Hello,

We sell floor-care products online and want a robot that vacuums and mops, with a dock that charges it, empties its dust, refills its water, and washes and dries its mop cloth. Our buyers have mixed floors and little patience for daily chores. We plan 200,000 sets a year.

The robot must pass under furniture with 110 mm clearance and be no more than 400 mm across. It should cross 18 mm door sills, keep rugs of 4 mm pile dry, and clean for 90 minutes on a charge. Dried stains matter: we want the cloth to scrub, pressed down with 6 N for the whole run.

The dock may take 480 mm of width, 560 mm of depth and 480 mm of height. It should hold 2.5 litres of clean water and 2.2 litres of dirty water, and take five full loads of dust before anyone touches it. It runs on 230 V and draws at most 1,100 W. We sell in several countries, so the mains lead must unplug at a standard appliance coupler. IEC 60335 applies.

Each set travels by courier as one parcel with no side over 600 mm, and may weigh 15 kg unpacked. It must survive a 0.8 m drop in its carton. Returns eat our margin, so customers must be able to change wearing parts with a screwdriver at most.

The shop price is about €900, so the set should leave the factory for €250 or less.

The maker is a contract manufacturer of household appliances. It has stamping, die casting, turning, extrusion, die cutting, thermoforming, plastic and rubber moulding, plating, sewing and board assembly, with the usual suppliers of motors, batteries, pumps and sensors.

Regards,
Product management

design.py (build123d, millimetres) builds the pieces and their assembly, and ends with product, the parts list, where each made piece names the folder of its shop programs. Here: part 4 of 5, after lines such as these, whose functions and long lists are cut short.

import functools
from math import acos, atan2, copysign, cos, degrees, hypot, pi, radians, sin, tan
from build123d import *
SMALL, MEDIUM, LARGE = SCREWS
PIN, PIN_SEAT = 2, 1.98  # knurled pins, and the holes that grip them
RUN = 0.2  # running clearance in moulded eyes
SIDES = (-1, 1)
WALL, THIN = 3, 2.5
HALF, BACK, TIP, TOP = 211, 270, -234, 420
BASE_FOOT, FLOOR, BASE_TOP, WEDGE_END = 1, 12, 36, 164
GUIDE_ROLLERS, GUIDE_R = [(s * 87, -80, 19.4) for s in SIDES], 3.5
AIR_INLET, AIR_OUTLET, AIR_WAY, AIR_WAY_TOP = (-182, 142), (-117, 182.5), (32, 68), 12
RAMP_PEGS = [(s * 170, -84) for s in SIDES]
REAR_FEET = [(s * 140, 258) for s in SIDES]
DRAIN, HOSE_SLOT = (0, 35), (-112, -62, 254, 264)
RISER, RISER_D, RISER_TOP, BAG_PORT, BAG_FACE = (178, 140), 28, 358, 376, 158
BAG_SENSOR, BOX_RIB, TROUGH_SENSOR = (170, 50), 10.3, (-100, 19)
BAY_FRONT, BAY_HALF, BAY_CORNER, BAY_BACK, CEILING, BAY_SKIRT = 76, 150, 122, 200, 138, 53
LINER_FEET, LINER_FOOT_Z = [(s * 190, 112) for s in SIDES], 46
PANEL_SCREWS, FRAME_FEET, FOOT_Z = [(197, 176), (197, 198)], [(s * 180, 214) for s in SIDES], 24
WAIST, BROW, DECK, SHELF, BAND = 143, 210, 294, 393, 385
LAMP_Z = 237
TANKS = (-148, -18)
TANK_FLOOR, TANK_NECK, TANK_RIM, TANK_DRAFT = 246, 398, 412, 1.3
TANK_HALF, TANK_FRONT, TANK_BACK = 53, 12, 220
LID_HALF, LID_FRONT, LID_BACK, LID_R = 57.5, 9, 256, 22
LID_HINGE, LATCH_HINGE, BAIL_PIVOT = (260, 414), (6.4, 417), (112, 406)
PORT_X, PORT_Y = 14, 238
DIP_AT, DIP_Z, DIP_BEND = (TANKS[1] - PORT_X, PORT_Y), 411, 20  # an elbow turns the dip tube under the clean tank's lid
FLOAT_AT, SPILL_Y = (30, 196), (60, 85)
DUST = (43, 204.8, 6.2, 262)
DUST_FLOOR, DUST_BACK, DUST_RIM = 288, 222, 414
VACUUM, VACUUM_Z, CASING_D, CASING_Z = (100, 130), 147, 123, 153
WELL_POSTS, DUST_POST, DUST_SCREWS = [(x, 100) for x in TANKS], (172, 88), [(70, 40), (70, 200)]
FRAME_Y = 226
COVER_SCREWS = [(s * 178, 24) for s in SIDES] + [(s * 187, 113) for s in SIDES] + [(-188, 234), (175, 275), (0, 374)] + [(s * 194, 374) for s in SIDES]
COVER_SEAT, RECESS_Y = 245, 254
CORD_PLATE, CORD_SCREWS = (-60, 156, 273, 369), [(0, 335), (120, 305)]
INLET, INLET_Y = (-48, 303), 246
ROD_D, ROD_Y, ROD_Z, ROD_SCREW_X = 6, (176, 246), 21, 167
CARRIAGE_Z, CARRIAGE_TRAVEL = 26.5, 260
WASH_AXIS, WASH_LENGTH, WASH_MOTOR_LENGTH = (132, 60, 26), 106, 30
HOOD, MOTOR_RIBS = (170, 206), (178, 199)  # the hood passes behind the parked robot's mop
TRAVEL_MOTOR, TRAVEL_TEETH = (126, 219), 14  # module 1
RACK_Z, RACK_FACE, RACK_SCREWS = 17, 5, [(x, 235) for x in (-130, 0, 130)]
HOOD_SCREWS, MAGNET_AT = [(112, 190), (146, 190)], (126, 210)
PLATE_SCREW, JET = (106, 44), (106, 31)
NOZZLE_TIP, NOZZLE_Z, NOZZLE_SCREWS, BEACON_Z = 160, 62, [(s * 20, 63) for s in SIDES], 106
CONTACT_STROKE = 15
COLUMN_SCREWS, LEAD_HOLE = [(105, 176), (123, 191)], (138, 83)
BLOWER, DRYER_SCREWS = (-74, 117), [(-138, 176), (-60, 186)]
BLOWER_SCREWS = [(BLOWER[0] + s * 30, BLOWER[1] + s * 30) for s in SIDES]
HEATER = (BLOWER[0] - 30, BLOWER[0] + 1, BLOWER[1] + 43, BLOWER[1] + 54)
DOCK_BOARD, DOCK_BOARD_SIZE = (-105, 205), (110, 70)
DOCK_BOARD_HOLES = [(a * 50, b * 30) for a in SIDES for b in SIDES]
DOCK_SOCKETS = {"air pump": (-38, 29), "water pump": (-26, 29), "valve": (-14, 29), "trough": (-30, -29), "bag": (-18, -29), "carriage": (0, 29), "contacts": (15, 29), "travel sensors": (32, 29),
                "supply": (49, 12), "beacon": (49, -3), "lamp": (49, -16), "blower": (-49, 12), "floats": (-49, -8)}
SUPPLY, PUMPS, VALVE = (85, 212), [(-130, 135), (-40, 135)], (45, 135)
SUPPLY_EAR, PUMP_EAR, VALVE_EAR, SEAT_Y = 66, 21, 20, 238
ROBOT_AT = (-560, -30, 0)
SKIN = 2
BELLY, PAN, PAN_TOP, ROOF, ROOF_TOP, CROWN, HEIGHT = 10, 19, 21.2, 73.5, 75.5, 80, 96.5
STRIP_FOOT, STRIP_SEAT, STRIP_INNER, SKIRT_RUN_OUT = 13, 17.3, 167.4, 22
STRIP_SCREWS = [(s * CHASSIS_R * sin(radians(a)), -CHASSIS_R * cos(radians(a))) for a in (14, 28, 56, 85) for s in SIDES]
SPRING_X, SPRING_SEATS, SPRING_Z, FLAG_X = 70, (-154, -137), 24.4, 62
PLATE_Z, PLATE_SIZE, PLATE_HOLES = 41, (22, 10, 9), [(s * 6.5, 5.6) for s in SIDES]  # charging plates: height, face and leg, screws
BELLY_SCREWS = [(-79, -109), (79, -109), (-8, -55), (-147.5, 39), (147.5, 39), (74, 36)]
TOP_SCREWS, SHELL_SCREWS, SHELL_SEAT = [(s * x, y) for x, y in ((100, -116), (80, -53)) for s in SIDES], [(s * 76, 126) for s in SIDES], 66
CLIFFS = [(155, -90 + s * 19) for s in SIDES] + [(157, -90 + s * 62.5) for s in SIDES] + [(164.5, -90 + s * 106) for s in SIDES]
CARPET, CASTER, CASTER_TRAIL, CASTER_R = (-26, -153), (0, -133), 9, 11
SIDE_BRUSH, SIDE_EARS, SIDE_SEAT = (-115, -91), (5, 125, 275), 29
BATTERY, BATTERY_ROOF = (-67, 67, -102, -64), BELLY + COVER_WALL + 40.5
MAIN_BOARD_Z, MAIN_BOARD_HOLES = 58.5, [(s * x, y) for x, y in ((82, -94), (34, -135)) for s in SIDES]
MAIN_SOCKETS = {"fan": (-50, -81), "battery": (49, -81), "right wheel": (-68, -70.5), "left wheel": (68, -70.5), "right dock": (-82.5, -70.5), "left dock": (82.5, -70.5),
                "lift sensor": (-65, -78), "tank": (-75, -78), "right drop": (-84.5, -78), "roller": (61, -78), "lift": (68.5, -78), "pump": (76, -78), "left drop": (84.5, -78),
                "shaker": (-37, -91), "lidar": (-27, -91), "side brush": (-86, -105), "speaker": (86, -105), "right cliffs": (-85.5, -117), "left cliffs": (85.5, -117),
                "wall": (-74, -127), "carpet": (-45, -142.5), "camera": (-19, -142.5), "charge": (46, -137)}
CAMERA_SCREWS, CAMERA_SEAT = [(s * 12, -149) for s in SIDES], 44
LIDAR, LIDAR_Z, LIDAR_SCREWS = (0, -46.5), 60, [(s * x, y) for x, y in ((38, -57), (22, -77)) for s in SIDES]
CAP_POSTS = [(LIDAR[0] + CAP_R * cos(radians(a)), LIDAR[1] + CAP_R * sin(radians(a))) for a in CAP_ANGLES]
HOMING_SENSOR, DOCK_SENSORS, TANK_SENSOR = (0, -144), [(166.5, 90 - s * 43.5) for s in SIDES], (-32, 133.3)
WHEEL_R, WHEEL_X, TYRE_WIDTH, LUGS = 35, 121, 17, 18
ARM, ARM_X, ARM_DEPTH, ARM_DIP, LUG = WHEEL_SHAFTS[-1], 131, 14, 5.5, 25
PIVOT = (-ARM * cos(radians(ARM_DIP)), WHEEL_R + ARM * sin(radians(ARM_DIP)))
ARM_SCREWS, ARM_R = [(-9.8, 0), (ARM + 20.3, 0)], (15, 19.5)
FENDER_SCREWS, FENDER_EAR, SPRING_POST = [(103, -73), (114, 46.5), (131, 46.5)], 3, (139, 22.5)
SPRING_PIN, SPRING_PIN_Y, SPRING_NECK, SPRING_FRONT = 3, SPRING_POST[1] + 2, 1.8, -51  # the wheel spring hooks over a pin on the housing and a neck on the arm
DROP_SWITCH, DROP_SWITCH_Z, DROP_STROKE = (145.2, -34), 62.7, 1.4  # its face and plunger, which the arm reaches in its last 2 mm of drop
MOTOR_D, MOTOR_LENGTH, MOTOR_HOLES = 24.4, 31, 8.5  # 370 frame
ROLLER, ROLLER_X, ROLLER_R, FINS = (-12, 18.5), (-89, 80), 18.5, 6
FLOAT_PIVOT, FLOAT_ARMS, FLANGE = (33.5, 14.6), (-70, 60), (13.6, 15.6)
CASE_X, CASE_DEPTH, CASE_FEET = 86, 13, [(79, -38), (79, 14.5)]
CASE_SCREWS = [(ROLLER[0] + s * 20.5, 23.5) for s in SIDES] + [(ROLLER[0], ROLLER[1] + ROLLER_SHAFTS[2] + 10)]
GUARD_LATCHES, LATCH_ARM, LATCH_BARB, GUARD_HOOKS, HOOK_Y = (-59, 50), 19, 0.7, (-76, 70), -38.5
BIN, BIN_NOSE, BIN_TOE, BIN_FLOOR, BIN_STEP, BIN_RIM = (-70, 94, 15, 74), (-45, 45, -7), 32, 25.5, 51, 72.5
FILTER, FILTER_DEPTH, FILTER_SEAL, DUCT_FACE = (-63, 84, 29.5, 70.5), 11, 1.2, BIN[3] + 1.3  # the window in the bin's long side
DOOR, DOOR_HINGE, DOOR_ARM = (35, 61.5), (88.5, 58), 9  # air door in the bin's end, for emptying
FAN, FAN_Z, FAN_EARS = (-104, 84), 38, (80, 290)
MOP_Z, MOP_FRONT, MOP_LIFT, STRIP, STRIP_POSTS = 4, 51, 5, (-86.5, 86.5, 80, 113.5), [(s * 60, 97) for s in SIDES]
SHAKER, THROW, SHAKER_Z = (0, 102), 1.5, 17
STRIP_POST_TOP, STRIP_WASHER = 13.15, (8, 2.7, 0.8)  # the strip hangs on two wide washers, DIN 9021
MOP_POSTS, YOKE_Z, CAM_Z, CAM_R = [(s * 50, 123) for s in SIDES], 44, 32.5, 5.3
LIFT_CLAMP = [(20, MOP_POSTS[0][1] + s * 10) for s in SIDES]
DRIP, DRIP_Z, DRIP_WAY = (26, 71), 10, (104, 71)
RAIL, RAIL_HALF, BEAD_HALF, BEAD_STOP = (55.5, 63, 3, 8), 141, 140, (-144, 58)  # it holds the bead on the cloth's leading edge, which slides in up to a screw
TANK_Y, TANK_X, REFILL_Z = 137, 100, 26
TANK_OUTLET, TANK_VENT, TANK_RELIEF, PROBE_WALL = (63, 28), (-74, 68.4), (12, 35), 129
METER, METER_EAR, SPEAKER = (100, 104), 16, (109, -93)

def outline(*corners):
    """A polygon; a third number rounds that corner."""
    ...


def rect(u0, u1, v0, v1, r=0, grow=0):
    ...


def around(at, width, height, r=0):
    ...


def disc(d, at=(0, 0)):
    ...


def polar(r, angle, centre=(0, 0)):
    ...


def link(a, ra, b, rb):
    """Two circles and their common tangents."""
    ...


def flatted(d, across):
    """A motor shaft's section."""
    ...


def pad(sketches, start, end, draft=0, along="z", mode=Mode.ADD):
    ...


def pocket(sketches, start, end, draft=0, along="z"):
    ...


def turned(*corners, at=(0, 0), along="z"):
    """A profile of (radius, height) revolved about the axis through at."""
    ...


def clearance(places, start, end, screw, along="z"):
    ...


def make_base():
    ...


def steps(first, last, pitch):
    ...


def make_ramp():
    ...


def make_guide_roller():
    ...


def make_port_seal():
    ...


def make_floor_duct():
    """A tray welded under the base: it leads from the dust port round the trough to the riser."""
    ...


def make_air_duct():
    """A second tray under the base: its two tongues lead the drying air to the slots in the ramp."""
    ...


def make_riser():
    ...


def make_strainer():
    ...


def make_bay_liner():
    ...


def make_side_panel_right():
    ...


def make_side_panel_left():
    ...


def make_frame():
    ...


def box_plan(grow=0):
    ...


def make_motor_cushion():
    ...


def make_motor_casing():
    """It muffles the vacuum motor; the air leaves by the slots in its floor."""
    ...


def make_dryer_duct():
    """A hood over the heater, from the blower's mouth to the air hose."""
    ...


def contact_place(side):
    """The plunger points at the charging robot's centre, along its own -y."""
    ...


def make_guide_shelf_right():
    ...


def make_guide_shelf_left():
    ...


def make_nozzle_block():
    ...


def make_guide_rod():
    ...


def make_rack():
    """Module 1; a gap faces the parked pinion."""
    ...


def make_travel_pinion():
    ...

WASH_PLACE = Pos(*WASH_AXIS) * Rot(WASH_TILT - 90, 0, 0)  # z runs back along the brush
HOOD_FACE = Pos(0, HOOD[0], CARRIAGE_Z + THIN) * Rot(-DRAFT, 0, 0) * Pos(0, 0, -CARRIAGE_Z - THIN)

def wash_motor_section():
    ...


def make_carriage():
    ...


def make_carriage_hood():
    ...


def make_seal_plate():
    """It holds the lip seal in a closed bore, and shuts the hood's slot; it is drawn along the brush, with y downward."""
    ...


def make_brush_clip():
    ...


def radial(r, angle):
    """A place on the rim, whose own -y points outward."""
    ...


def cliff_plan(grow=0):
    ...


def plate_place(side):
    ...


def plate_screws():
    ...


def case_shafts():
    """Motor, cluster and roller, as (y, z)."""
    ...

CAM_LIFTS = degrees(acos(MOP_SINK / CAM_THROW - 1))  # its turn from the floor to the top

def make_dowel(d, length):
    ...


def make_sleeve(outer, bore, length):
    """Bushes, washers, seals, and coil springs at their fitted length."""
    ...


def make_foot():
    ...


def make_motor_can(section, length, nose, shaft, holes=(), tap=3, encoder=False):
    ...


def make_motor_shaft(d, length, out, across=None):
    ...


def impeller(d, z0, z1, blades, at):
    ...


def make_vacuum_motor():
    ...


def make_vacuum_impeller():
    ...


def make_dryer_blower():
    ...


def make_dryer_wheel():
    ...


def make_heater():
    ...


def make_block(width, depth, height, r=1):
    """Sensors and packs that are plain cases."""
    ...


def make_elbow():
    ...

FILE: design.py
def make_tank_probe():
    a, b = PROBE_WALL - 0.05, PROBE_WALL + THIN + 0.05
    with BuildPart() as probe:
        add(turned((1, a - 9), (1.4, a - 9), (1.8, a - 6), (1.6, a - 6), (1.6, a - 1.2), (3.5, a - 1.2), (3.5, a), (1.8, a), (1.8, b), (3.5, b), (3.5, b + 1.2), (1.8, b + 1.2), (1.8, TANK_Y + 4), (1.3, TANK_Y + 6), (1, TANK_Y + 6), at=TANK_OUTLET, along="y"))
    return probe.part


def make_drip_elbow():
    x, y = DRIP
    with BuildPart() as elbow:
        pad(disc(3.6, DRIP), MOP_Z, DRIP_Z)
        pad(disc(5, DRIP), DRIP_Z - 2.5, DRIP_Z + 2.5)
        pad(disc(3.6, (y, DRIP_Z)), x, x + 11, 0, "x")
        pocket(disc(2, DRIP), MOP_Z, DRIP_Z + 1)
        pocket(disc(2, (y, DRIP_Z)), x, x + 11, 0, "x")
    return elbow.part


def make_bag():
    """The shutter in its collar closes as it is pulled up."""
    low, top, (x, y) = DUST_FLOOR + WALL + 7, TOP - 22, (BAG_FACE, RISER[1])
    plan = lambda g: (box_plan(-BOX_RIB - 0.3 - g) - rect(x - 6, DUST[1], y - 26, y + 26, 4, g)).face()
    with BuildPart() as bag:
        pad(plan(0), low, top)
        pocket(plan(1), low + 1, top - 1)
        pad(disc(34, (y, BAG_PORT)), x - 7, x - 2, 0, "x")
        pad(rect(y - 22, y + 22, BAG_PORT - 22, top, 3), x - 2.3, x + 0.2, 0, "x")
        pocket(disc(RISER_D - 3.6, (y, BAG_PORT)), x - 8, x + 1, 0, "x")
    return bag.part


def make_contact_holder():
    with BuildPart() as holder:
        pad(rect(-9.2, 9.2, -26, -4.5, 1), -6, 6)
        pad(link((0, 0), 4.5, (0, -6), 4.5), 3.5, 6)
        pocket(around((0, 0), 14.2, 7.2, 2), -26, -20.5 + CONTACT_STROKE, 0, "y")
        clearance([(0, 0)], 0, 6, MEDIUM)
    return holder.part


def make_contact_plunger():
    with BuildPart() as plunger:
        pad(outline((-7, -20.6), (-7, -54.5, 5), (7, -54.5, 5), (7, -20.6)), -3.5, 3.5)
        fillet([e for e in plunger.edges() if abs(e.center().Z) > 3 and e.center().Y < -21], 2.05)
    return plunger.part


def make_wash_brush():
    with BuildPart() as brush:
        add(turned((0, -8), (2, -8), (2, -1), (4, -1), (4, 1), (9, 1, 1.5), (9, 101, 1.5), (4, 101), (4, WASH_LENGTH + 2), (0, WASH_LENGTH + 2)))
        pocket(flatted(3.06, 2.56), WASH_LENGTH - 7, WASH_LENGTH + 2)
    return brush.part


def make_side_motor():
    with BuildPart() as motor:
        add(turned((3.05, 14.2), (13, 14.2), (13, PAN_TOP), (15, PAN_TOP), (15, 37), (10, 37), (10, 58), (0, 58), (0, 26.1), (3.05, 26.1), at=SIDE_BRUSH))
        pad([link(SIDE_BRUSH, 5, polar(19.5, a, SIDE_BRUSH), 3) for a in SIDE_EARS], SIDE_SEAT, SIDE_SEAT + 2)
        clearance([polar(19.5, a, SIDE_BRUSH) for a in SIDE_EARS], SIDE_SEAT, SIDE_SEAT + 2, SMALL)
    return motor.part


def make_side_shaft():
    with BuildPart() as shaft:
        pad(around((0, 0), 5, 5), 8.5, 13.8)
        pad(disc(6), 13.8, 26)
        pocket(disc(3), 8.5, 15)
    return shaft.part


def make_lidar_base():
    with BuildPart() as base:
        pad(disc(60, LIDAR), LIDAR_Z, 71)
        pad(link(LIDAR, 16, (-46, -31), 11), 63, 69)  # belt case
        pad(disc(20, (-46, -31)), 51, 64)
        pad([link(LIDAR, 8, at, 3.5) for at in LIDAR_SCREWS], LIDAR_Z, LIDAR_Z + 2)
        pocket(disc(25.1, LIDAR), 64, 71)
        clearance(LIDAR_SCREWS, LIDAR_Z, LIDAR_Z + 2, SMALL)
    return base.part


def make_lidar_head():
    with BuildPart() as head:
        add(turned((0, 64.1), (12.5, 64.1), (12.5, 72), (29, 72), (29, 92, 3), (0, 92), at=LIDAR))
        pocket([disc(5, (-11, 84)), disc(6, (9, 84))], LIDAR[1] - 30, LIDAR[1] - 22, 0, "y")  # laser and lens
    return head.part


def make_fan():
    (x, y), ears = FAN, [polar(39, a, FAN) for a in FAN_EARS]
    with BuildPart() as fan:
        add(turned((0, FAN_Z), (33, FAN_Z, 5), (33, FAN_Z + 20, 5), (17, FAN_Z + 20), (17, FAN_Z + 28), (0, FAN_Z + 28), at=FAN))
        pad(rect(x - 37, x, y - 32, y - 2), FAN_Z + 1, FAN_Z + 19)
        pad(around(FAN, 38, 38, 8), FAN_Z + 28, FAN_Z + 29.6)  # driver
        pad([link(FAN, 8, at, 4) for at in ears], FAN_Z, FAN_Z + 2)
        pocket([disc(58, FAN), rect(x - 37, x - 12, y - 30, y - 4)], FAN_Z + 3, FAN_Z + 17)
        pocket(disc(28, FAN), FAN_Z, FAN_Z + 3)
        pocket(disc(3.1, FAN), FAN_Z + 17, FAN_Z + 26.1)
        clearance(ears, FAN_Z, FAN_Z + 2, MEDIUM)
    return fan.part


def make_fan_impeller():
    with BuildPart() as rotor:
        pad(disc(3, FAN), FAN_Z + 12, FAN_Z + 26)
        impeller(52, FAN_Z + 5, FAN_Z + 16, 9, FAN)
    return rotor.part


def make_filter():
    """56 cm2 of face and 56 pleats, 370 cm2 of medium; its pleats are drawn from one side"""
    (x0, x1, z0, z1), back = FILTER, BIN[3] - 0.1
    with BuildPart() as cassette:
        pad(rect(*FILTER, 3, -FILTER_SEAL), back - FILTER_DEPTH + 0.1, back, 0, "y")
        pocket([rect(x, x + 1.4, z0 + 3, z1 - 3) for x in steps(x0 + 3.5, x1 - 4.5, 2.5)], back, back - FILTER_DEPTH + 1.5, 0, "y")  # pleats
    return cassette.part


def make_camera():
    with BuildPart() as camera:
        pad(rect(-26, 26, -163, -153, 1), 38, 58)
        pad(rect(-17, 17, -154, -145.5, 2), CAMERA_SEAT, CAMERA_SEAT + 2)
        pocket([disc(7, (0, 50)), disc(4, (-18, 48)), disc(4, (18, 48))], -163, -161.5, 0, "y")
        clearance(CAMERA_SCREWS, CAMERA_SEAT, CAMERA_SEAT + 2, SMALL)
    return camera.part


def make_cliff_sensor():
    with BuildPart() as sensor:
        pad(cliff_plan(), 16.4, PAN_TOP + 2.8)
        pocket([around((s * 4.8, 0), 7, 5, 1) for s in SIDES], 16.4, 17.2)
    return sensor.part


def make_bump_sensor():
    """Soldered on the main board, z = 0; its slot is wide enough for the floating bumper's flag."""
    with BuildPart() as sensor:
        pad(rect(-8, 8, -141, -135, 0.5), 0, 6)
        pad([rect(s * 4, s * 8, -153, -140) for s in SIDES], 0, 6)
    return sensor.part


def make_cap_sensor():
    with BuildPart() as sensor:
        pad(around((0, 0), 10, 5, 0.5), 0, 8)
        pocket(around((0, 0), 3.2, 6), 2, 8)
    return sensor.part


def make_drop_switch():
    """Its plunger lies on the z axis, and z = 0 is its face."""
    with BuildPart() as switch:
        pad(rect(-2.5, 2.5, -8, 5), 0, 9)
        fillet(switch.edges().filter_by(Axis.Y), 0.5)
        pocket(disc(2.1), 0, 6)
    return switch.part


def make_lift_sensor():
    with BuildPart() as sensor:
        pad(rect(-27, -17, 118, 128, 1), PAN_TOP, 42)
        pocket(rect(-23.5, -20.5, 117, 129), 36, 42)
    return sensor.part


DOOR_SPRING = (5, 0.5, BIN_RIM - DOOR_HINGE[1] - 1.5)
WHEEL_SPRING, MOP_SPRING, BUMPER_SPRING = (6.2, 0.8, SPRING_PIN_Y + SPRING_PIN / 2 - SPRING_FRONT), (11.5, 0.7, PAN - MOP_Z - SKIN), (6, 0.5, SPRING_SEATS[1] - SPRING_SEATS[0])  # outside, wire, fitted length


def coil(outer, wire, length):
    return make_sleeve(outer, outer - 2 * wire, length)


def make_wheel_spring():
    return coil(*WHEEL_SPRING)


def make_mop_spring():
    return coil(*MOP_SPRING)


def make_bumper_spring():
    return coil(*BUMPER_SPRING)


def make_door_spring():
    return coil(*DOOR_SPRING)


def make_bin_gasket():
    """It lies round the filter, where the bin squeezes it by a third."""
    x0, x1, z0, z1 = FILTER
    with BuildPart() as foam:
        pad(rect(x0 - 3.5, x1 + 3.5, z0 - 3, z1 + 2.5, 1) - rect(*FILTER, 4, -3), 0, 2)
    return foam.part


def make_battery_pad():
    with BuildPart() as foam:
        pad(around((0, 0), 80, 24, 2), 0, 3)  # the pack squeezes it by a third
    return foam.part


# ---- Places
ROBOT = Pos(*ROBOT_AT)
UP, TO_X, TO_Y = Rot(180, 0, 0), Plane.YZ.location, Rot(-90, 0, 0)
NOZZLE_PLACE = Pos(0, BAY_BACK, BASE_TOP) * Rot(0.5, 0, 0) * Pos(0, -BAY_BACK, -BASE_TOP)  # it leans with the liner's draft
WASH_MOTOR_PLACE = WASH_PLACE * Pos(0, 0, WASH_LENGTH + 7.6) * UP
TRAVEL_PLACE = Pos(*TRAVEL_MOTOR, CARRIAGE_Z + THIN) * UP
CASE_PLACE = ROBOT * Plane((CASE_X, *case_shafts()[0]), x_dir=(0, 0, -1), z_dir=(1, 0, 0)).location
SHAKER_PLACE = ROBOT * Pos(*SHAKER, SHAKER_Z) * UP
LIFT_PLACE = ROBOT * Pos(0, MOP_POSTS[0][1], CAM_Z) * TO_X
CAM_PLACE = LIFT_PLACE * Rot(0, 0, 270 - CAM_LIFTS)
ROLLER_PLACE = ROBOT * Pos(ROLLER_X[0] + 0.5, *ROLLER) * TO_X
DOOR_PLACE = ROBOT * Pos(DOOR_HINGE[0], 0, DOOR_HINGE[1]) * Rot(0, 0.5, 0)  # it leans with the draft of its seat
DOOR_SPRING_PLACE = ROBOT * Pos(DOOR_HINGE[0] - DOOR_ARM, sum(DOOR) / 2, BIN_RIM - DOOR_SPRING[2])
DROP_PLACES = [ROBOT * Pos(s * DROP_SWITCH[0], DROP_SWITCH[1], DROP_SWITCH_Z) * TO_Y for s in SIDES]
ANTENNA_PLACE = ROBOT * Pos(88.4, -100, PAN_TOP) * Rot(0, -0.5, 0) * Pos(0, 0, 26) * TO_X  # on the outermost nose rib
BOARD_PLACE = ROBOT * Pos(0, 0, MAIN_BOARD_Z + 1.6)
CASTER_PLACE = ROBOT * Pos(*CASTER, 0)
TANK_PLACES = [Pos(x, 0, 0) for x in TANKS]


def arm_place(side):
    return ROBOT * Plane((side * ARM_X, *PIVOT), x_dir=(0, cos(radians(ARM_DIP)), -sin(radians(ARM_DIP))), z_dir=(side, 0, 0)).location


def wheel_place(side):
    return arm_place(side) * Pos(ARM, 0, WHEEL_X - ARM_X) * Rot(0, 0, (side - 1) * ARM_DIP)


def on_frame(at):
    return Pos(at[0], FRAME_Y + WALL, at[1]) * TO_Y


def seats(places, z, frame=Pos(), turn=Rot()):
    return [frame * Pos(*at, z) * turn for at in places]


def rear_seats(places, y, turn=TO_Y):
    return [Pos(x, y, z) * turn for x, z in places]


def both(places):
    return [(s * x, y) for s in SIDES for x, y in places]


MOTOR_TAPS = [(0, s * MOTOR_HOLES) for s in SIDES]
TRAVEL_TAPS = [(s * MOTOR_HOLES, 0) for s in SIDES]
STUD_PLACES = [Pos(x + s * LID_HALF, *BAIL_PIVOT) * Rot(0, s * 90, 0) for x in TANKS for s in SIDES]
# Every screw, by size and by what it fastens; the metric ones have a locking patch
FASTENED = {
    "Screw 3.5x13": {
        "liner": seats(LINER_FEET, LINER_FOOT_Z + WALL),
        "panels": seats(both(PANEL_SCREWS), FOOT_Z + THIN),
        "frame": seats(FRAME_FEET, FOOT_Z + THIN),
        "housing": seats(WELL_POSTS, TANK_FLOOR),
        "dust box": seats(DUST_SCREWS + [DUST_POST], DUST_FLOOR + WALL),
        "rear cover": rear_seats(COVER_SCREWS, COVER_SEAT + THIN)},
    "Screw 2.9x13": {"rods": seats(both([(ROD_SCREW_X, y) for y in ROD_Y]), ROD_Z + ROD_D / 2), "top cover": seats(TOP_SCREWS, SHELL_SEAT - SKIN, ROBOT, UP)},
    "Screw 2.9x9.5": {
        "hood": seats(HOOD_SCREWS, CARRIAGE_Z, turn=UP),
        "shelves": seats(both(COLUMN_SCREWS), CEILING + WALL),
        "contacts": [contact_place(s) * Pos(0, 0, 3.5) * UP for s in SIDES],
        "nozzle": [NOZZLE_PLACE * p for p in rear_seats(NOZZLE_SCREWS, BAY_BACK + WALL)],
        "dryer": seats(DRYER_SCREWS + BLOWER_SCREWS, CEILING + WALL + 10),
        "dock board": rear_seats([(DOCK_BOARD[0] + u, DOCK_BOARD[1] + v) for u, v in DOCK_BOARD_HOLES], SEAT_Y + 1.6),
        "units": rear_seats([(at[0] + s * ear, at[1]) for at, ear in ((SUPPLY, SUPPLY_EAR), (VALVE, VALVE_EAR)) for s in SIDES] + [(x, z + s * PUMP_EAR) for x, z in PUMPS for s in SIDES], SEAT_Y + 2),
        "cord plate": rear_seats(CORD_SCREWS, RECESS_Y - WALL, Rot(90, 0, 0)),
        "bottom cover": seats(BELLY_SCREWS, 13.4, ROBOT, UP),
        "upper shell": seats(SHELL_SCREWS, SHELL_SEAT + 2, ROBOT),
        "main board": seats(MAIN_BOARD_HOLES, MAIN_BOARD_Z + 1.6, ROBOT),
        "fan": seats([polar(39, a, FAN) for a in FAN_EARS], FAN_Z + 2, ROBOT),
        "wheel housings": seats(both(FENDER_SCREWS), PIVOT[1] + FENDER_EAR, ROBOT),
        "yoke": seats(MOP_POSTS, YOKE_Z + SKIN, ROBOT)},
    "Screw 2.2x6.5": {
        "rack": seats(RACK_SCREWS, RACK_Z + 2),
        "seal plate": [HOOD_FACE * p for p in rear_seats([PLATE_SCREW], -1.5, Rot(90, 0, 0))],
        "bails": [place * Pos(0, 0, 0.9) for place in STUD_PLACES],
        "bumper": seats(STRIP_SCREWS, STRIP_SEAT, ROBOT, UP),
        "lidar": seats(LIDAR_SCREWS, LIDAR_Z + 2, ROBOT),
        "lidar cap": seats(CAP_POSTS, ROOF - RUN - SKIN, ROBOT, UP),
        "plates": seats(plate_screws(), PLATE_Z + PLATE_SIZE[1] / 2, ROBOT),
        "camera": seats(CAMERA_SCREWS, CAMERA_SEAT + 2, ROBOT),
        "small motors": seats([polar(19.5, a, SIDE_BRUSH) for a in SIDE_EARS] + [(METER[0] + s * METER_EAR, METER[1]) for s in SIDES] + LIFT_CLAMP, SIDE_SEAT + 2, ROBOT),
        "right arm": seats(ARM_SCREWS, ARM_DEPTH + SKIN, arm_place(-1)),
        "left arm": seats(ARM_SCREWS, ARM_DEPTH + SKIN, arm_place(1)),
        "gear case cover": seats(CASE_SCREWS, CASE_X + CASE_DEPTH + SKIN, ROBOT * TO_X),
        "gear case": seats(CASE_FEET, FLANGE[1] + SKIN, ROBOT),
        "mop strip": seats(STRIP_POSTS, STRIP_POST_TOP + STRIP_WASHER[2], ROBOT),
        "bead stop": seats([BEAD_STOP], RAIL[3] - 1, ROBOT, UP)},
    "Screw M3x6": {"travel motor": seats(TRAVEL_TAPS, THIN, TRAVEL_PLACE), "side brush": seats([SIDE_BRUSH], 6.8, ROBOT, UP)},
    "Screw M3x5": {"right motor": seats(MOTOR_TAPS, SKIN, arm_place(-1)), "left motor": seats(MOTOR_TAPS, SKIN, arm_place(1)), "roller motor": seats(MOTOR_TAPS, SKIN, CASE_PLACE)},
    "Screw M2x5": {"shaker": seats(MOTOR_TAPS, SKIN, SHAKER_PLACE)},
}


def screw_places(size):
    return [place for places in FASTENED[size].values() for place in places]


def screws(*uses):
    """Names of the screws that fasten these."""
    return [f"{size}-{k + 1}" for size, table in FASTENED.items() for k, use in enumerate(u for u, places in table.items() for _ in places) if use in uses]


def repeated(part, places):
    return [place * part for place in places]


# ---- Words for the product
def made(folder, material, finish, **more):
    return {"folder": folder, "material": material, "finish": finish, **more}


def bought(name, grams, finish="black plastic", material="ABS", **more):
    return {"bought": name, "grams": grams, "finish": finish, "material": material, **more}


def unit(fixed, moving, name, grams, finish="zinc steel", moving_finish="steel", material="mild steel S235", **more):
    """The two pieces of a bought unit that moves."""
    return {fixed: bought(name, grams[0], finish, material, **more), moving: bought(name, grams[1], moving_finish, material)}


def tapped(places, d, pitch, z0=0, z1=-5):
    return [{"male": False, "d": d, "pitch": pitch, "from": [*at, z0], "to": [*at, z1]} for at in places]


def copies(*names, count=1):
    return [f"{name}-{k + 1}" for name in names for k in range(count)]


def nth(k, *names):
    return [f"{name}-{k}" for name in names]


def point(place, x=0, y=0, z=0):
    return [round(v, 3) for v in (place * Pos(x, y, z)).position]


def heading(place, x=0, y=0, z=1):
    return [round(v, 5) for v in (place * Pos(x, y, z)).position - place.position]


def hinge(name, on, at, axis, **more):
    return {"name": name, "type": "hinge", "on": on, "moves": name, "at": list(at), "axis": list(axis), **more}


def slide(name, on, at, axis, ends, **more):
    return {"name": name, "type": "slide", "on": on, "moves": name, "at": list(at), "axis": list(axis), "range": ends, **more}


def meshed(follows, drive, stage, between):
    return {"follows": follows, "drive": drive, "ratio": -stage[2] / stage[1], "between": between}


def drive(joint, by, rated, peak, speed):
    return {"joint": joint, "by": by, "rated": rated, "peak": peak, "speed": speed, "brake": False}


def put(names, way=(0, 0, 1), travel=120):
    return {"put": [names] if isinstance(names, str) else names, "from": list(way), "travel": travel}


def group(name, first, steps_, way=(0, 0, 1), travel=120):
    """Builds a group aside on its first piece, and puts it in."""
    return [{"group": name, "steps": [{"put": [first]}, *steps_]}, put("@" + name, way, travel)]


BELOW, LEFT, RIGHT, FRONT, BEHIND = (0, 0, -1), (-1, 0, 0), (1, 0, 0), (0, -1, 0), (0, 1, 0)
HANDS, FLOATS = {1: "right", 2: "left"}, ["Full float-1", "Empty float-1"]
# Where each hand-worked hinge and each floating part meets its stop
LID_OPEN, LATCH_OPEN, BAIL_OVER, FLAP_OPEN, ARM_DROP, FLOAT_RISE, FLOAT_SINK, DOOR_OPEN = -100, -97, -165.7, 92.5, -30.3, -6.05, 2.03, 20.4


def wheel_module(k):
    hand, out, inward = HANDS[k], (LEFT, RIGHT)[k - 1], (RIGHT, LEFT)[k - 1]
    wheel = group(f"{hand} wheel", f"Wheel hub-{k}", [{"put": [f"Tyre-{k}"], "in_place": "poured"}, put(f"Axle-{k}", inward, 50)], inward, 60)
    return group(f"{hand} wheel module", f"Wheel arm {hand}-1", [
        put([f"Axle bush-{k}", f"Pin 2x16-{2 * k - 1}", f"Pin 2x16-{2 * k}"], out, 30),
        put(nth(k, "Wheel motor", "Wheel motor shaft"), inward, 50),
        put(screws(f"{hand} motor"), out, 30),
        *[put(name, out, 30) for name in nth(k, "Motor pinion", "First wheel gear", "Second wheel gear")],
        *wheel, put(f"Axle gear-{k}", out, 30), put(f"Arm cover-{k}", out, 30), put(screws(f"{hand} arm"), out, 30)])


def container(k):
    lid = [*group(f"lid {k}", f"Tank lid-{k}", [put(f"Lid gasket-{k}", BELOW, 30)], travel=40), put(f"Pin 2x40-{2 * k - 1}", RIGHT, 90), {"put": [f"Latch-{k}"], "path": [[0, 0, -1], [0, -30, 0]]}, put(f"Pin 2x40-{2 * k}", RIGHT, 90)]
    return group(f"container {k}", f"Water tank-{k}", [
        put([FLOATS[k - 1], f"Suction valve-{k}"] + ["Dip elbow-1"] * (k == 2), travel=180), *lid, put(f"Bail-{k}", FRONT, 140),
        *[put(name, way, 20) for n, way in ((2 * k - 1, LEFT), (2 * k, RIGHT)) for name in (f"Bail stud-{n}", screws("bails")[n - 1])]], travel=180)

def dock_order():
    carriage = group("carriage", "Carriage-1", [
        put(["Magnet-1", "Spray jet-1"], travel=20), put(copies("Travel motor", "Travel motor shaft"), travel=30), put(screws("travel motor"), BELOW, 20), put("Travel pinion-1", BELOW, 20),
        *group("wash drive", "Wash brush-1", [put("Seal plate-1", heading(WASH_PLACE), 20), put("Lip seal-1", heading(WASH_PLACE), 20), put(copies("Wash motor", "Wash motor shaft"), heading(WASH_PLACE), 30)], travel=40),
        put("Carriage hood-1", heading(HOOD_FACE), 40), put(screws("hood"), BELOW, 20), put(screws("seal plate"), FRONT, 12), put("Brush clip-1", travel=20), put(copies("Guide rod", count=2), LEFT, 360)])
    shelves = [step for k, hand in enumerate(("left", "right"), 1) for step in group(f"{hand} shelf", f"Guide shelf {hand}-1", [
        put(nth(k, "Contact holder", "Contact plunger"), BELOW, 30), put(screws("contacts")[k - 1], BELOW, 30)], BELOW)]
    liner = group("liner", "Bay liner-1", [
        *shelves, put(screws("shelves")), *group("nozzle", "Nozzle block-1", [put("Beacon-1", FRONT, 20)], FRONT, 220), put(screws("nozzle"), BEHIND, 30),
        put("Heater-1"), put(copies("Dryer blower", "Dryer wheel")), put("Dryer duct-1"), put(screws("dryer")),
        put("Motor cushion-1"), put("Motor casing-1", travel=160), put(copies("Vacuum motor", "Vacuum impeller"), travel=160), put("Motor cushion-2")], travel=300)
    frame = group("frame", "Frame-1", [
        put(copies("Dock board", "Power supply", "Diverter valve", "Air pump", "Water pump"), BEHIND, 50), put(copies("Pump clamp", count=2), BEHIND, 50), put(screws("dock board", "units"), BEHIND, 50)], travel=320)
    housing = group("housing", "Housing-1", [put(["Hall sensor-3", "Hall sensor-4"], BELOW), {"put": ["Status lamp-1"], "path": [[0, 6, 0], [0, 0, -110]]}, put(copies("Port ring", count=3), travel=20)], travel=260)
    cover = group("rear cover", "Rear cover-1", [put("Mains inlet-1", BEHIND, 40), put("Cord plate-1", BEHIND, 30), put(screws("cord plate"), FRONT, 40)], BEHIND, 50)
    ramp = group("ramp", "Ramp-1", [step for k in (1, 2) for step in group(f"guide roller {k}", f"Guide roller-{k}", [put(f"Pin 2x10-{k}", LEFT, 15)], travel=20)], travel=40)
    return [
        {"put": ["Base-1"]}, put(copies("Floor duct", "Air duct", "Drain elbow") + copies("Foot", count=4), BELOW, 40),
        put(copies("Port seal", "Strainer", "Rack", "Riser", "Trough sensor") + ["Hall sensor-1", "Hall sensor-2"]), put(screws("rack")), *carriage, put(screws("rods")),
        *liner, put(screws("liner")), put("Side panel left-1", LEFT, 40), put("Side panel right-1", RIGHT, 40), put(screws("panels")), *frame, put(screws("frame")),
        *housing, put(screws("housing"), travel=160), *group("dust box", "Dust box-1", [put("Bag sensor-1", BELOW, 20)], travel=140), put(screws("dust box"), travel=140),
        put("Bag holder-1", travel=80), put(copies("Box gasket", "Dust bag"), travel=140), put("Dust cover-1", travel=140),
        *cover, put(screws("rear cover"), BEHIND, 50), {"put": ["Mains cord-1"], "in_place": "wound"}, *ramp, *container(1), *container(2)]


def robot_order():
    """Every lead is plugged into the board before the shell goes on. Tyres and roller are moulded over their hubs and core, for which "poured" stands"""
    roller = group("roller", "Roller core-1", [{"put": ["Roller-1"], "in_place": "poured"}, put("Drive cap-1", RIGHT, 20), put("Idle cap-1", LEFT, 20), put("Roller bush-1", LEFT, 20)], BELOW, 50)
    gear_case = group("gear case", "Gear case-1", [
        put(copies("Roller motor", "Roller motor shaft"), LEFT, 40), put(screws("roller motor") + ["Pin 2x16-5"], RIGHT, 30), put(copies("Bearing outer ring", "Bearing inner ring"), RIGHT, 30),
        put("Roller gear-1", RIGHT, 30), put("Motor pinion-3", RIGHT, 30), put("Roller cluster-1", RIGHT, 30), put("Gear case cover-1", RIGHT, 20), put(screws("gear case cover"), RIGHT, 20)], RIGHT, 50)
    guard = group("guard", "Roller guard-1", [put("Wiper-1", BELOW, 20)], BELOW, 30)
    guard[-1]["turn"] = {"at": point(ROBOT, 0, HOOK_Y, FLANGE[0]), "axis": list(RIGHT), "angle": -22}
    module = group("roller module", "Roller housing-1", [put("Bellows-1", travel=20), *roller, *gear_case, put(screws("gear case")), *guard], BELOW, 90)
    caster = group("caster", "Caster fork-1", [put("Caster roller-1", BELOW, 40), put("Pin 3x30-1", RIGHT, 45)], BELOW, 50)
    cloth = group("cloth", "Cloth-1", [put("Cloth bead-1", travel=20)], RIGHT, 340)
    mop = group("mop", "Mop plate-1", [
        put(copies("Shaker motor", "Shaker motor shaft", "Drip elbow"), travel=30), put(screws("shaker"), BELOW, 30), put("Eccentric-1", BELOW, 20), put("Mop strip-1", BELOW, 20),
        put(copies("Washer", "Mop spring", count=2), travel=50), put(screws("mop strip"), travel=30), put(copies("Hook tape", "Hook patch", count=2) + ["Cloth rail-1"] + screws("bead stop"), BELOW, 20), *cloth], BELOW, 60)
    lift = [{"group": "lift", "steps": [{"put": copies("Lift motor", "Lift motor shaft")}, put("Lift cam-1", LEFT, 20)]}, put("@lift")]
    board = group("board", "Main board-1", [put(copies("Bump sensor", count=2) + copies("Cap sensor", "Homing sensor"), travel=20)])
    bumper = group("bumper", "Bumper-1", [put("Sensor window-1", FRONT, 20), put("Bumper rim-1", travel=20)])
    shell = group("shell", "Upper shell-1", [put("Lidar cap-1", travel=30), *group("slider", "Cap slider-1", [put("Bumper spring-3", travel=20)], BELOW, 70), put(screws("lidar cap"), BELOW, 70)])
    filter_ = group("filter", "Filter-1", [put("Filter seal-1", BEHIND, 20)], BEHIND, 30)
    dust_bin = group("bin", "Bin-1", [put("Air door-1", travel=50), put("Door spring-1", travel=30), put("Bin lid-1", travel=30), *filter_])
    duct = group("fan duct", "Fan duct-1", [put("Bin gasket-1", FRONT, 20)])
    back = group("cassette back", "Cassette back-1", [put(copies("Outlet valve", "Vent membrane"), FRONT, 20)], FRONT, 20)
    cassette = group("cassette", "Water cassette-1", [*back, put(copies("Refill valve", "Relief valve"), BEHIND, 20)], BEHIND, 60)
    return group("robot", "Chassis-1", [
        put(copies("Cliff sensor", count=6), BELOW, 30),
        put(copies("Carpet sensor", "Wall sensor", "Speaker", "Lift sensor", "Tank sensor", "Tank probe", "Antenna", "Camera", "Metering pump") + copies("Charging plate", "Bumper spring", "Dock sensor", count=2)),
        *duct, *caster, put("Caster stem-1"), put(copies("Side brush motor", "Side brush shaft")), *lift, put("Lift clamp-1"), put(screws("camera", "small motors", "plates")),
        *wheel_module(1), *wheel_module(2), put(copies("Wheel housing right", "Wheel housing left")), put(screws("wheel housings") + copies("Wheel spring", count=2)), *[put(nth(k, "Drop switch", "Drop plunger")) for k in HANDS],
        *mop, put("Lift yoke-1"), put(copies("Fan", "Fan impeller")), put("Muffler-1"), *board, put(copies("Lidar", "Lidar head")), put(screws("yoke", "fan", "main board", "lidar")),
        *module, *bumper, put("Bumper strip-1", BELOW, 40), put(screws("bumper"), BELOW, 40), *shell, put(screws("upper shell")), *dust_bin, put(copies("Flap", "Key strip"), travel=40), put("Top cover-1", travel=40),
        put(screws("top cover"), BELOW, 80), put("Battery pad-1", BELOW), put("Battery-1", BELOW), put("Bottom cover-1", BELOW, 40), put(screws("bottom cover"), BELOW, 40),
        put("Side brush-1", BELOW, 30), put(screws("side brush"), BELOW, 30), *cassette])


# ---- Cables and hoses
SOCKET_TOP, PUMP_Y, ABOVE = 5.8, FRAME_Y + WALL + 13.5, (0, 0, 1)
UPRIGHT_PLUG, FLAT_PLUG = (0, 0, 4.7), (0, 21, 0)  # from the socket to where the wires leave the mated plug
CLEAR, BLACK, RED, WHITE = "#dfe3e0 rubber", "black rubber", "red rubber", "white rubber"


def dock_socket(name):
    u, v = DOCK_SOCKETS[name]
    return DOCK_BOARD[0] + u, SEAT_Y + SOCKET_TOP, DOCK_BOARD[1] - v


def main_socket(name):
    return *MAIN_SOCKETS[name], MAIN_BOARD_Z + SOCKET_TOP


def encoder_plug(side):
    return [(side * (ARM_X - MOTOR_LENGTH - 5.5), PIVOT[0] + u, PIVOT[1] + v) for u, v in ((7, 12), (8.6, 2.5))]


def cliff_end(k):
    return point(radial(*CLIFFS[k]), 5 if k % 2 == 0 else -5, 0, PAN_TOP + 2.8)


def plate_lead(side, colour, way):
    """The robot charges turned about, so its left plate meets the dock's live left contact."""
    x, y, z = main_socket("charge")
    return robot_cable(1.8, colour, [(x - side * 1.25, y, z), (x - side * 1.25, y - 15, z), *way, point(plate_place(side), -side * PLATE_HOLES[1][0], PLATE_HOLES[1][1], PLATE_Z + PLATE_SIZE[1] / 2)])


def cable(d, finish, points, on="dock", to=None, carried=1, ends=None, frame=Pos()):
    """The last points are carried by the body that it leads to; a hose leaves and meets its nipples along ends."""
    through = [[to if to and k >= len(points) - carried else on, point(frame, *at)] for k, at in enumerate(points)]
    if ends:
        through[0].append(list(ends[0]))
        through[-1].append(list(ends[1]))
    return {"d": d, "finish": finish, "through": through}


def leads(d, finish, points, pins=(-1, 1), row=RIGHT, plug=None, **more):
    """A lead and its black return, from two pins in the plug's row; a sensor's signal wires run with them"""
    socket, *way = points
    starts = [socket] + ([[v + u for v, u in zip(socket, plug)]] if plug else [])
    return [cable(d, colour, [[v + pin * u for v, u in zip(at, row)] for at in starts] + [[v + s * d / 3 for v in at] for at in way], **more) for s, pin, colour in zip(SIDES, pins, (finish, BLACK))]


robot_cable, robot_leads = functools.partial(cable, on="robot", frame=ROBOT), functools.partial(leads, on="robot", frame=ROBOT, plug=UPRIGHT_PLUG)


def dock_cables():
    return [
        cable(8, BLACK, [(DRAIN[0], DRAIN[1] + 16, 4.8), (0, 172, 5), (-22, 236, 5), (-48, 254, 5), (-63, 258, 5), (-82, 259, 18), (-117, 260, 52), (-108, 259, 87), (-103, 260, 143), (-124, 238, 285), (TANKS[0] + PORT_X, PORT_Y, SHELF - 13)], ends=(BEHIND, ABOVE)),  # drain hose
        cable(6, CLEAR, [(TANKS[0] - PORT_X, PORT_Y, SHELF - 13), (-161, 237, 320), (-159, 236, 285), (-137, 256, 215), (-96, 250, 172), (-86, 250, 160), (PUMPS[0][0] + 30, PUMP_Y, PUMPS[0][1] + 6)], ends=(BELOW, LEFT)),  # suction hose
        cable(6, CLEAR, [(TANKS[1] - PORT_X, PORT_Y, SHELF - 13), (4, 238, 322), (5, 241, 226), (10, 245, 164), (PUMPS[1][0] + 30, PUMP_Y, PUMPS[1][1] + 6)], ends=(BELOW, LEFT)),  # clean hose
        cable(6, CLEAR, [(PUMPS[1][0] + 30, PUMP_Y, PUMPS[1][1] - 6), (VALVE[0] - 15, PUMP_Y + 6, VALVE[1] - 6)], ends=(RIGHT, RIGHT)),  # feed hose
        cable(5.5, CLEAR, [(VALVE[0] + 6, PUMP_Y, VALVE[1] + 13), (19, 241, 162), (7, 231, 165), (5, 203, 151), (5, 194, 141), (5, 192, 118), (2, 193, 72), (0, 182, NOZZLE_Z)], ends=(ABOVE, FRONT)),  # refill hose
        cable(5.5, CLEAR, [(VALVE[0] - 6, PUMP_Y, VALVE[1] + 13), (34, 246, 160), (22, 256, 158), (6, 262, 136), (-22, 262, 96), (-26, 260, 62), (0, 256, 42), (60, 250, 40), (94, 240, 36), (JET[0], 226, JET[1] + 2), (JET[0], HOOD[1] + 8, JET[1] + 0.6)], to="carriage", carried=3, ends=(ABOVE, FRONT)),  # wash hose
        cable(6, CLEAR, [(DIP_AT[0], *at) for at in [(PORT_Y - 12, DIP_Z), *[polar(DIP_BEND, a, (TANK_BACK, DIP_Z - DIP_BEND)) for a in (90, 120, 150, 180)], (198, 328), (195, TANK_FLOOR + WALL + 2)]], ends=(FRONT, BELOW)),  # dip tube
        cable(22, BLACK, [(*AIR_OUTLET, CEILING + WALL + 48), (-124, 178, 212), (-150, 162, 226), (-176, 146, 208), (*AIR_INLET, 170), (*AIR_INLET, BASE_TOP + 14)], ends=(ABOVE, BELOW)),  # corrugated air hose
        cable(5, BLACK, [(INLET[0] + 9, INLET_Y - 6, INLET[1] - 13.5), (-30, 238, 280), (-16, 244, 256), (-10, 256, 234), (-5, 259, 212), (9, 258, 200), (SUPPLY[0] - 60, PUMP_Y + 10, SUPPLY[1] - 4)]),  # mains, with a drip loop
        cable(4, BLACK, [(SUPPLY[0] + 40, PUMP_Y, SUPPLY[1] - 32), (119, 218, 158), (109, 188, 148), (108, 183, 150), (108, 179, 157), (108, 178, 169), (106, 177, 183), (VACUUM[0], VACUUM[1] + 38, 200)]),  # vacuum motor
        cable(4, BLACK, [(SUPPLY[0] - 60, PUMP_Y, SUPPLY[1] - 20), (-17, 220, 170), (-48, 218, 168), (-72, 209, 157), (-82, 201, 149), (BLOWER[0] - 12, HEATER[3], CEILING + WALL + 4)]),  # heater
        *leads(1.8, RED, [dock_socket("supply"), (-21, 249, 220), (SUPPLY[0] - 60, PUMP_Y + 12, SUPPLY[1] + 16)], pins=(-3.8, -1.2), row=BELOW),  # supply
        *leads(1.2, RED, [dock_socket("air pump"), (-166, 246, 149), (-167, 246, 139), (PUMPS[0][0] - 36, PUMP_Y + 4, PUMPS[0][1])]),  # air pump
        *leads(1.2, RED, [dock_socket("water pump"), (-99, 247, 145), (PUMPS[1][0] - 36, PUMP_Y + 4, PUMPS[1][1])]),  # water pump
        *leads(1.2, RED, [dock_socket("valve"), (-99, 246, 173), (-73, 246, 155), (-41, 246, 155), (-14, 246, 152), (27, 248, 117), (VALVE[0] - 5, PUMP_Y + 4, VALVE[1] - 13)], pins=(-4, -2)),  # wash valve
        *leads(1.2, RED, [dock_socket("valve"), (-99, 249, 173), (-73, 249, 155), (-41, 249, 155), (-14, 249, 152), (27, 251, 115), (VALVE[0] + 5, PUMP_Y + 7, VALVE[1] - 13)], pins=(2, 4)),  # refill valve
        *leads(1.2, RED, [dock_socket("blower"), (-169, 235, 192), (-172, 227, 192), (-165, 215, 192), (-152, 198, 192), (-148, 178, 192), (-130, 152, 175), (BLOWER[0] - 36, BLOWER[1], CEILING + 24)], pins=(1, -1), row=BELOW),  # blower
        *leads(1.4, WHITE, [dock_socket("carriage"), (-98, 252, 167), (-81, 255, 150), (-53, 261, 125), (-13, 256, 109), (-4, 252, 93), (-5, 251, 75), (6, 244, 57), (31, 243, 54), (50, 240, 52), (76, 239, 75), (98, 233, 85), (123, 220, 83), (*TRAVEL_MOTOR, CARRIAGE_Z + THIN + 52)], to="carriage", carried=2, pins=(-3, -1)),  # carriage
        *leads(1.2, WHITE, [(TRAVEL_MOTOR[0] - 6, TRAVEL_MOTOR[1], CARRIAGE_Z + THIN + 52), (118, 217, 82), (115, 214, 82), (112, 210, 73), (113, 211, 49), (114, 210, 41), (116, 208, 35), (WASH_AXIS[0] - 7.5, 190, 36)], on="carriage"),  # wash motor
        cable(1.8, RED, [dock_socket("contacts"), (-101, 237, 137), (-105, 237, 111), (-110, 234, 104), (-120, 225, 98), (-138, 201, 84), (-135, 176, 79), point(contact_place(-1), 6.5, -4.5)]),  # left contact
        cable(1.8, BLACK, [dock_socket("contacts"), (-73, 246, 174), (-38, 245, 158), (-13, 238, 148), (32, 235, 106), (41, 228, 99), (63, 211, 86), (107, 209, 85), (123, 209, 84), (134, 205, 83), (138, 192, 82), (135, 176, 79), point(contact_place(1), -6.5, -4.5)]),  # right contact
        *leads(1, WHITE, [dock_socket("travel sensors"), (-25, 260, 146), (16, 256, 106), (81, 257, 44), (99, 256, 27), (110, 249, 17), (115, 223, 15), (MAGNET_AT[0], MAGNET_AT[1] + 4, FLOOR + 1.5)], pins=(-1.9, -0.6)),  # parked sensor
        *leads(1, WHITE, [dock_socket("travel sensors"), (-90, 243, 134), (-97, 242, 101), (-116, 236, 80), (-138, 236, 59), (-157, 230, 41), (-165, 224, 28), (-165, 220, 18), (-161, 219, 15), (-147, 218, 14), (-139, 217, 14), (MAGNET_AT[0] - CARRIAGE_TRAVEL, MAGNET_AT[1] + 4, FLOOR + 1.5)], pins=(-1.9, -0.6)),  # far sensor
        *leads(1, WHITE, [dock_socket("floats"), (-156, 243, 211), (-158, 243, 210), (-159, 242, 208), (-161, 241, 206), (-163, 240, 205), (-165, 239, 203), (-172, 230, 197), (-172, 227, 196), (-165, 216, 203), (-154, 211, 214), (-145, 209, 221), (TANKS[0] + FLOAT_AT[0], FLOAT_AT[1], TANK_FLOOR - WALL - 3)], pins=(1.9, 0.6), row=BELOW),  # dirty float
        *leads(1, WHITE, [dock_socket("floats"), (-76, 244, 212), (-36, 242, 209), (-20, 229, 198), (-12, 219, 202), (4, 204, 220), (TANKS[1] + FLOAT_AT[0], FLOAT_AT[1], TANK_FLOOR - WALL - 3)], pins=(1.9, 0.6), row=BELOW),  # clean float
        *leads(1, WHITE, [dock_socket("beacon"), (-24, 230, 175), (-20, 225, 169), (-1, 201, 147), (1, 196, 141), (1, 193, 118), (0, 187.5, BEACON_Z + 1)], pins=(-1.2, 0), row=BELOW),  # beacon
        *leads(1, WHITE, [dock_socket("lamp"), (-31, 241, 208), (-19, 229, 198), (-18, 223, 196), (-18, 203, 197), (-18, 135, 197), (-15, 121, 200), (0, 100, 215), (0, 59, 217), (0, 8, LAMP_Z)], pins=(-1.2, 0), row=BELOW),  # lamp
        *leads(1, WHITE, [dock_socket("trough"), (-135, 249, 231), (-136, 248, 189), (-152, 245, 147), (-155, 244, 122), (-160, 232, 90), (-164, 206, 45), (-162, 190, 27), (-158, 186, 23), (-136, 185, 20), (-130, 179, 15), (TROUGH_SENSOR[0] - 8, WEDGE_END + 2, FLOOR + 4)], pins=(1.2, 0)),  # trough sensor
        *leads(1, WHITE, [dock_socket("bag"), (-118, 249, 234), (-48, 246, 232), (-8, 230, 196), (-2, 224, 196), (34, 179, 232), (34, 134, 234), (40, 104, 236), (54, 86, 240), (70, 71, 256), (98, 65, 264), (150, 55, 274), (*BAG_SENSOR, DUST_FLOOR - WALL)], pins=(1.2, 0)),  # bag sensor
    ]


def robot_cables():
    return [
        robot_cable(5, CLEAR, [(TANK_OUTLET[0], PROBE_WALL - 3, TANK_OUTLET[1]), (64, 114, 31), (73, 109, 40), (METER[0] - 12.5, METER[1] + 5, 44)], ends=(FRONT, RIGHT)),  # tank hose
        robot_cable(5, CLEAR, [(METER[0] + 6, METER[1] - 10, 44), (110, 80, 38), (109, 72, 27), (102, DRIP[1], 16), (86, DRIP[1], DRIP_Z), (DRIP[0] + 5, DRIP[1], DRIP_Z)], ends=(FRONT, LEFT), to="mop lift", carried=2),  # drip hose
        *robot_leads(1.8, RED, [main_socket("battery"), (50, -55, 60.5), (50, -60, 57), (50, -68, 56), (50, -70, BATTERY_ROOF - 2)], pins=(4, 0), plug=FLAT_PLUG),  # battery
        plate_lead(1, RED, [(50, -152, 58), (58, -147, 54), (88, -132, 52)]),  # left plate
        plate_lead(-1, BLACK, [(40, -153, 69), (-36, -152, 69), (-47, -151, 63), (-56, -149, 56), (-88, -132, 52)]),  # right plate
        *robot_leads(1.2, RED, [main_socket("right wheel"), (-82, -61, 61), (-84, -60, 59), (-92, -52, 54), *encoder_plug(-1)], to="right arm", carried=2, pins=(-5, -3)),  # right wheel
        *robot_leads(1.2, RED, [main_socket("left wheel"), (73, -62, 62), (84, -60, 58), (92, -52, 54), *encoder_plug(1)], to="left arm", carried=2, pins=(-5, -3)),  # left wheel
        *robot_leads(1.2, RED, [main_socket("roller"), (55, -58, 65), (54, -33, 57), (52, -23, 54), (CASE_X - MOTOR_LENGTH, ROLLER[0] - 7, case_shafts()[0][1])], to="roller housing", pins=(-1.2, 1.2)),  # roller
        *robot_leads(1.2, RED, [main_socket("side brush"), (*SIDE_BRUSH, 58)], pins=(1, -1), row=BEHIND),  # side brush
        *robot_leads(1.8, RED, [main_socket("fan"), (-52, -50, 58), (-61, -38, 56), (-88, 7, 63), (-101, 52, 65), (FAN[0], FAN[1] - 19, FAN_Z + 28.8)], pins=(6, 2), plug=FLAT_PLUG),  # fan
        *robot_leads(1.2, RED, [main_socket("shaker"), (-41, -58, 66), (-59, -36, 60), (-71, 9, 62), (-74, 24, 62), (-74, 69, 62), (-71, 111, 61), (-68, 114, 61), (-40, 114, 58), (*SHAKER, SHAKER_Z + 19)], to="mop lift"),  # shaker
        *robot_leads(1, RED, [main_socket("lift"), (66, -64, 63), (66, -55, 55), (68, -40, 56), (78, -27, 68), (84, -10, 72), (84, 1, 72), (97, 16, 63), (98, 61, 62), (95, 87, 57), (84, 98, 53), (42, 117, 39), (28.6, MOP_POSTS[0][1], CAM_Z + 2)], pins=(-0.8, 0.8)),  # lift
        *robot_leads(1, RED, [main_socket("pump"), (71, -64, 63), (70, -55, 55), (71, -40, 56), (73, -27, 66), (74, -18, 70), (76, -11, 72), (88, 7, 72), (96, 15, 70), (97, 60, 69), (*METER, 52)]),  # pump
        *robot_leads(1, WHITE, [main_socket("lidar"), (*polar(33, -150, LIDAR), LIDAR_Z + 8)], pins=(-2.2, -0.8)),  # lidar
        *robot_leads(1, WHITE, [main_socket("lift sensor"), (-65, -64, 63), (-65, -55, 55), (-65, -40, 55), (-65, 5, 57), (-73, 15, 56), (-76, 60, 61), (-74, 95, 60), (-72, 105, 53), (-70, 112, 47), (-67, 115, 44), (-44, 115, 35), (-27, MOP_POSTS[0][1], 30)], pins=(-1.2, 0)),  # lift sensor
        *robot_leads(1, WHITE, [main_socket("tank"), (-71, -64, 63), (-70, -55, 55), (-70, -40, 56), (-69, 4, 70), (-73, 18, 68), (-73, 63, 68), (-72, 108, 67), (-69, 112, 66), (TANK_SENSOR[0], TANK_SENSOR[1] - 2, 60)], pins=(-1.2, 0)),  # tank sensor
        *robot_leads(1, WHITE, [main_socket("speaker"), (93, -100, 62), (SPEAKER[0] - 13, SPEAKER[1], PAN_TOP + 9)], pins=(-2, 2), row=BEHIND),  # speaker
        *robot_leads(1, WHITE, [main_socket("camera"), (-19, -150, 62), (-19, -153, 51)], pins=(-2.5, -1.2)),  # camera
        *robot_leads(1, WHITE, [main_socket("carpet"), (-40, -149, 64), (CARPET[0] - 4, CARPET[1] + 2, 27.2)], pins=(-1.5, 0)),  # carpet
        *robot_leads(1, WHITE, [main_socket("wall"), (-119, -82, 69), (-152, -49, 60), (-153, -48, 59), (-157.5, -46, PAN_TOP + 35)], pins=(-1.2, 0)),  # wall
        *robot_leads(1, WHITE, [main_socket("right drop"), (-129, -33, 68), (-139, -24, 72), (-142, -22, 70), (-145, -22, 67), (-DROP_SWITCH[0], DROP_SWITCH[1] + 9, DROP_SWITCH_Z + 1)], pins=(-0.6, 0.6)),  # right drop
        *robot_leads(1, WHITE, [main_socket("left drop"), (129, -33, 68), (140, -24, 72), (142, -23, 70), (144, -23, 68), (DROP_SWITCH[0], DROP_SWITCH[1] + 9, DROP_SWITCH_Z + 1)], pins=(-0.6, 0.6)),  # left drop
        *robot_leads(1, WHITE, [main_socket("right dock"), (-88, -53, 69), (-88, -8, 67), (-89, 37, 57), (-84, 74, 62), (-85, 96, 62), (-102, 116, 60), (-105, 120, 55), (-107, 119, 36), point(radial(*DOCK_SENSORS[0]), 0, 2.5, 30)], pins=(-1.9, -0.6)),  # right dock sensor
        *robot_leads(1, WHITE, [main_socket("left dock"), (88, -53, 69), (103, -13, 72), (104, 16, 60), (104, 61, 47), (114, 95, 35), (115, 107, 35), point(radial(*DOCK_SENSORS[1]), 0, 2.5, 30)], pins=(-1.9, -0.6)),  # left dock sensor
        *robot_leads(1, WHITE, [main_socket("right cliffs"), (-93, -124, 64), (-92, -130, 57), (-89, -132, 54), cliff_end(0)], pins=(2.5, 1.2), row=BEHIND),  # cliff 0
        *robot_leads(1, WHITE, [main_socket("left cliffs"), (93, -125, 63), (91, -131, 57), (49, -147, 27), cliff_end(1)], pins=(-2.5, -1.2), row=BEHIND),  # cliff 1
        *robot_leads(1, WHITE, [main_socket("right cliffs"), (-91, -112, 65), (-104, -105, 56), (-120, -103, 50), (-126, -97, 46), (-132, -88, 37), cliff_end(2)], pins=(2.5, 1.2), row=BEHIND),  # cliff 2
        *robot_leads(1, WHITE, [main_socket("left cliffs"), (131, -79, 28), cliff_end(3)], pins=(-2.5, -1.2), row=BEHIND),  # cliff 3
        *robot_leads(1, WHITE, [main_socket("right cliffs"), (-113, -73, 60), (-133, -28, 72), (-142, -14, 70), (-155, 12, 57), cliff_end(4)], pins=(2.5, 1.2), row=BEHIND),  # cliff 4
        *robot_leads(1, WHITE, [main_socket("left cliffs"), (126, -72, 61), (134, -27, 72), (142, -16, 70), (155, 12, 57), cliff_end(5)], pins=(-2.5, -1.2), row=BEHIND),  # cliff 5
        robot_cable(1.1, BLACK, [(-33, -102, MAIN_BOARD_Z + 4.4), (-28, -106, 67), (-5, -111, 67), (40, -111, 67), (85, -107, 67), (90, -106, 64), (91, -104, 58), point(ROBOT.inverse() * ANTENNA_PLACE, z=0.3)]),  # antenna
    ]


if __name__ == "__main__":
    arms, wheels = [arm_place(s) for s in SIDES], [wheel_place(s) for s in SIDES]
    spring_z = PIVOT[1] + LUG
    assembly = Compound(children=[
        Pos() * make_base(),  # Base-1
        Pos() * make_floor_duct(),  # Floor duct-1
        Pos() * make_air_duct(),  # Air duct-1
        Pos() * make_port_seal(),  # Port seal-1
        Pos() * make_elbow(),  # Drain elbow-1
        Pos(*DRAIN, FLOOR) * make_strainer(),  # Strainer-1
        Pos(*RISER, BASE_TOP) * make_riser(),  # Riser-1
        *repeated(make_foot(), seats(RAMP_PEGS + REAR_FEET, 3)),  # Foot
        Pos() * make_ramp(),  # Ramp-1
        *repeated(make_guide_roller(), [Pos(*at) * TO_X for at in GUIDE_ROLLERS]),  # Guide roller
        *repeated(make_dowel(PIN, 10), [Pos(x - 5, y, z) * TO_X for x, y, z in GUIDE_ROLLERS]),  # Pin 2x10
        Pos() * make_rack(),  # Rack-1
        *repeated(make_guide_rod(), seats([(0, y) for y in ROD_Y], ROD_Z)),  # Guide rod
        *repeated(make_block(10, 8, 3), seats([MAGNET_AT, (MAGNET_AT[0] - CARRIAGE_TRAVEL, MAGNET_AT[1])], FLOOR) + seats([(x + FLOAT_AT[0], FLOAT_AT[1]) for x in TANKS], TANK_FLOOR - WALL - 3)),  # Hall sensor
        Pos() * make_carriage(),  # Carriage-1
        Pos() * make_carriage_hood(),  # Carriage hood-1
        WASH_PLACE * make_seal_plate(),  # Seal plate-1
        Pos() * make_brush_clip(),  # Brush clip-1
        Pos(*MAGNET_AT, CARRIAGE_Z + THIN - 3.1) * make_dowel(6, 3),  # Magnet-1
        Pos(JET[0], HOOD[0] - 3, JET[1]) * TO_Y * make_sleeve(4, 2, HOOD[1] - HOOD[0] + 11),  # Spray jet-1

        TRAVEL_PLACE * make_motor_can(disc(25), 52, (7, 2.4), 4, TRAVEL_TAPS),  # Travel motor-1
        TRAVEL_PLACE * Rot(0, 0, -90) * make_motor_shaft(4, 52, 12, 3.5),  # Travel motor shaft-1
        Pos(*TRAVEL_MOTOR, RACK_Z) * Rot(0, 0, 90) * make_travel_pinion(),  # Travel pinion-1
        WASH_MOTOR_PLACE * make_motor_can(wash_motor_section(), WASH_MOTOR_LENGTH, (5, 0.4), 3),  # Wash motor-1
        WASH_MOTOR_PLACE * make_motor_shaft(3, WASH_MOTOR_LENGTH, 14, 2.5),  # Wash motor shaft-1
        WASH_MOTOR_PLACE * Pos(0, 0, 0.4) * make_sleeve(10, 2.9, 2),  # Lip seal-1
        WASH_PLACE * make_wash_brush(),  # Wash brush-1
        Pos() * make_bay_liner(),  # Bay liner-1
        Pos() * make_guide_shelf_left(),  # Guide shelf left-1
        Pos() * make_guide_shelf_right(),  # Guide shelf right-1
        *repeated(make_contact_holder(), [contact_place(s) for s in SIDES]),  # Contact holder
        *repeated(make_contact_plunger(), [contact_place(s) for s in SIDES]),  # Contact plunger
        NOZZLE_PLACE * make_nozzle_block(),  # Nozzle block-1
        NOZZLE_PLACE * Pos(0, 182.5, BEACON_Z + 1) * TO_Y * make_block(18, 8, 6, 0),  # Beacon-1
        Pos() * make_dryer_duct(),  # Dryer duct-1
        Pos() * make_heater(),  # Heater-1
        Pos() * make_dryer_blower(),  # Dryer blower-1
        Pos() * make_dryer_wheel(),  # Dryer wheel-1
        *repeated(make_motor_cushion(), [Pos(*VACUUM, CEILING + WALL), Pos(*VACUUM, DUST_FLOOR - WALL) * UP]),  # Motor cushion
        Pos() * make_motor_casing(),  # Motor casing-1
        Pos() * make_vacuum_motor(),  # Vacuum motor-1
        Pos() * make_vacuum_impeller(),  # Vacuum impeller-1
        Pos() * make_side_panel_left(),  # Side panel left-1
        Pos() * make_side_panel_right(),  # Side panel right-1
        Pos() * make_frame(),  # Frame-1
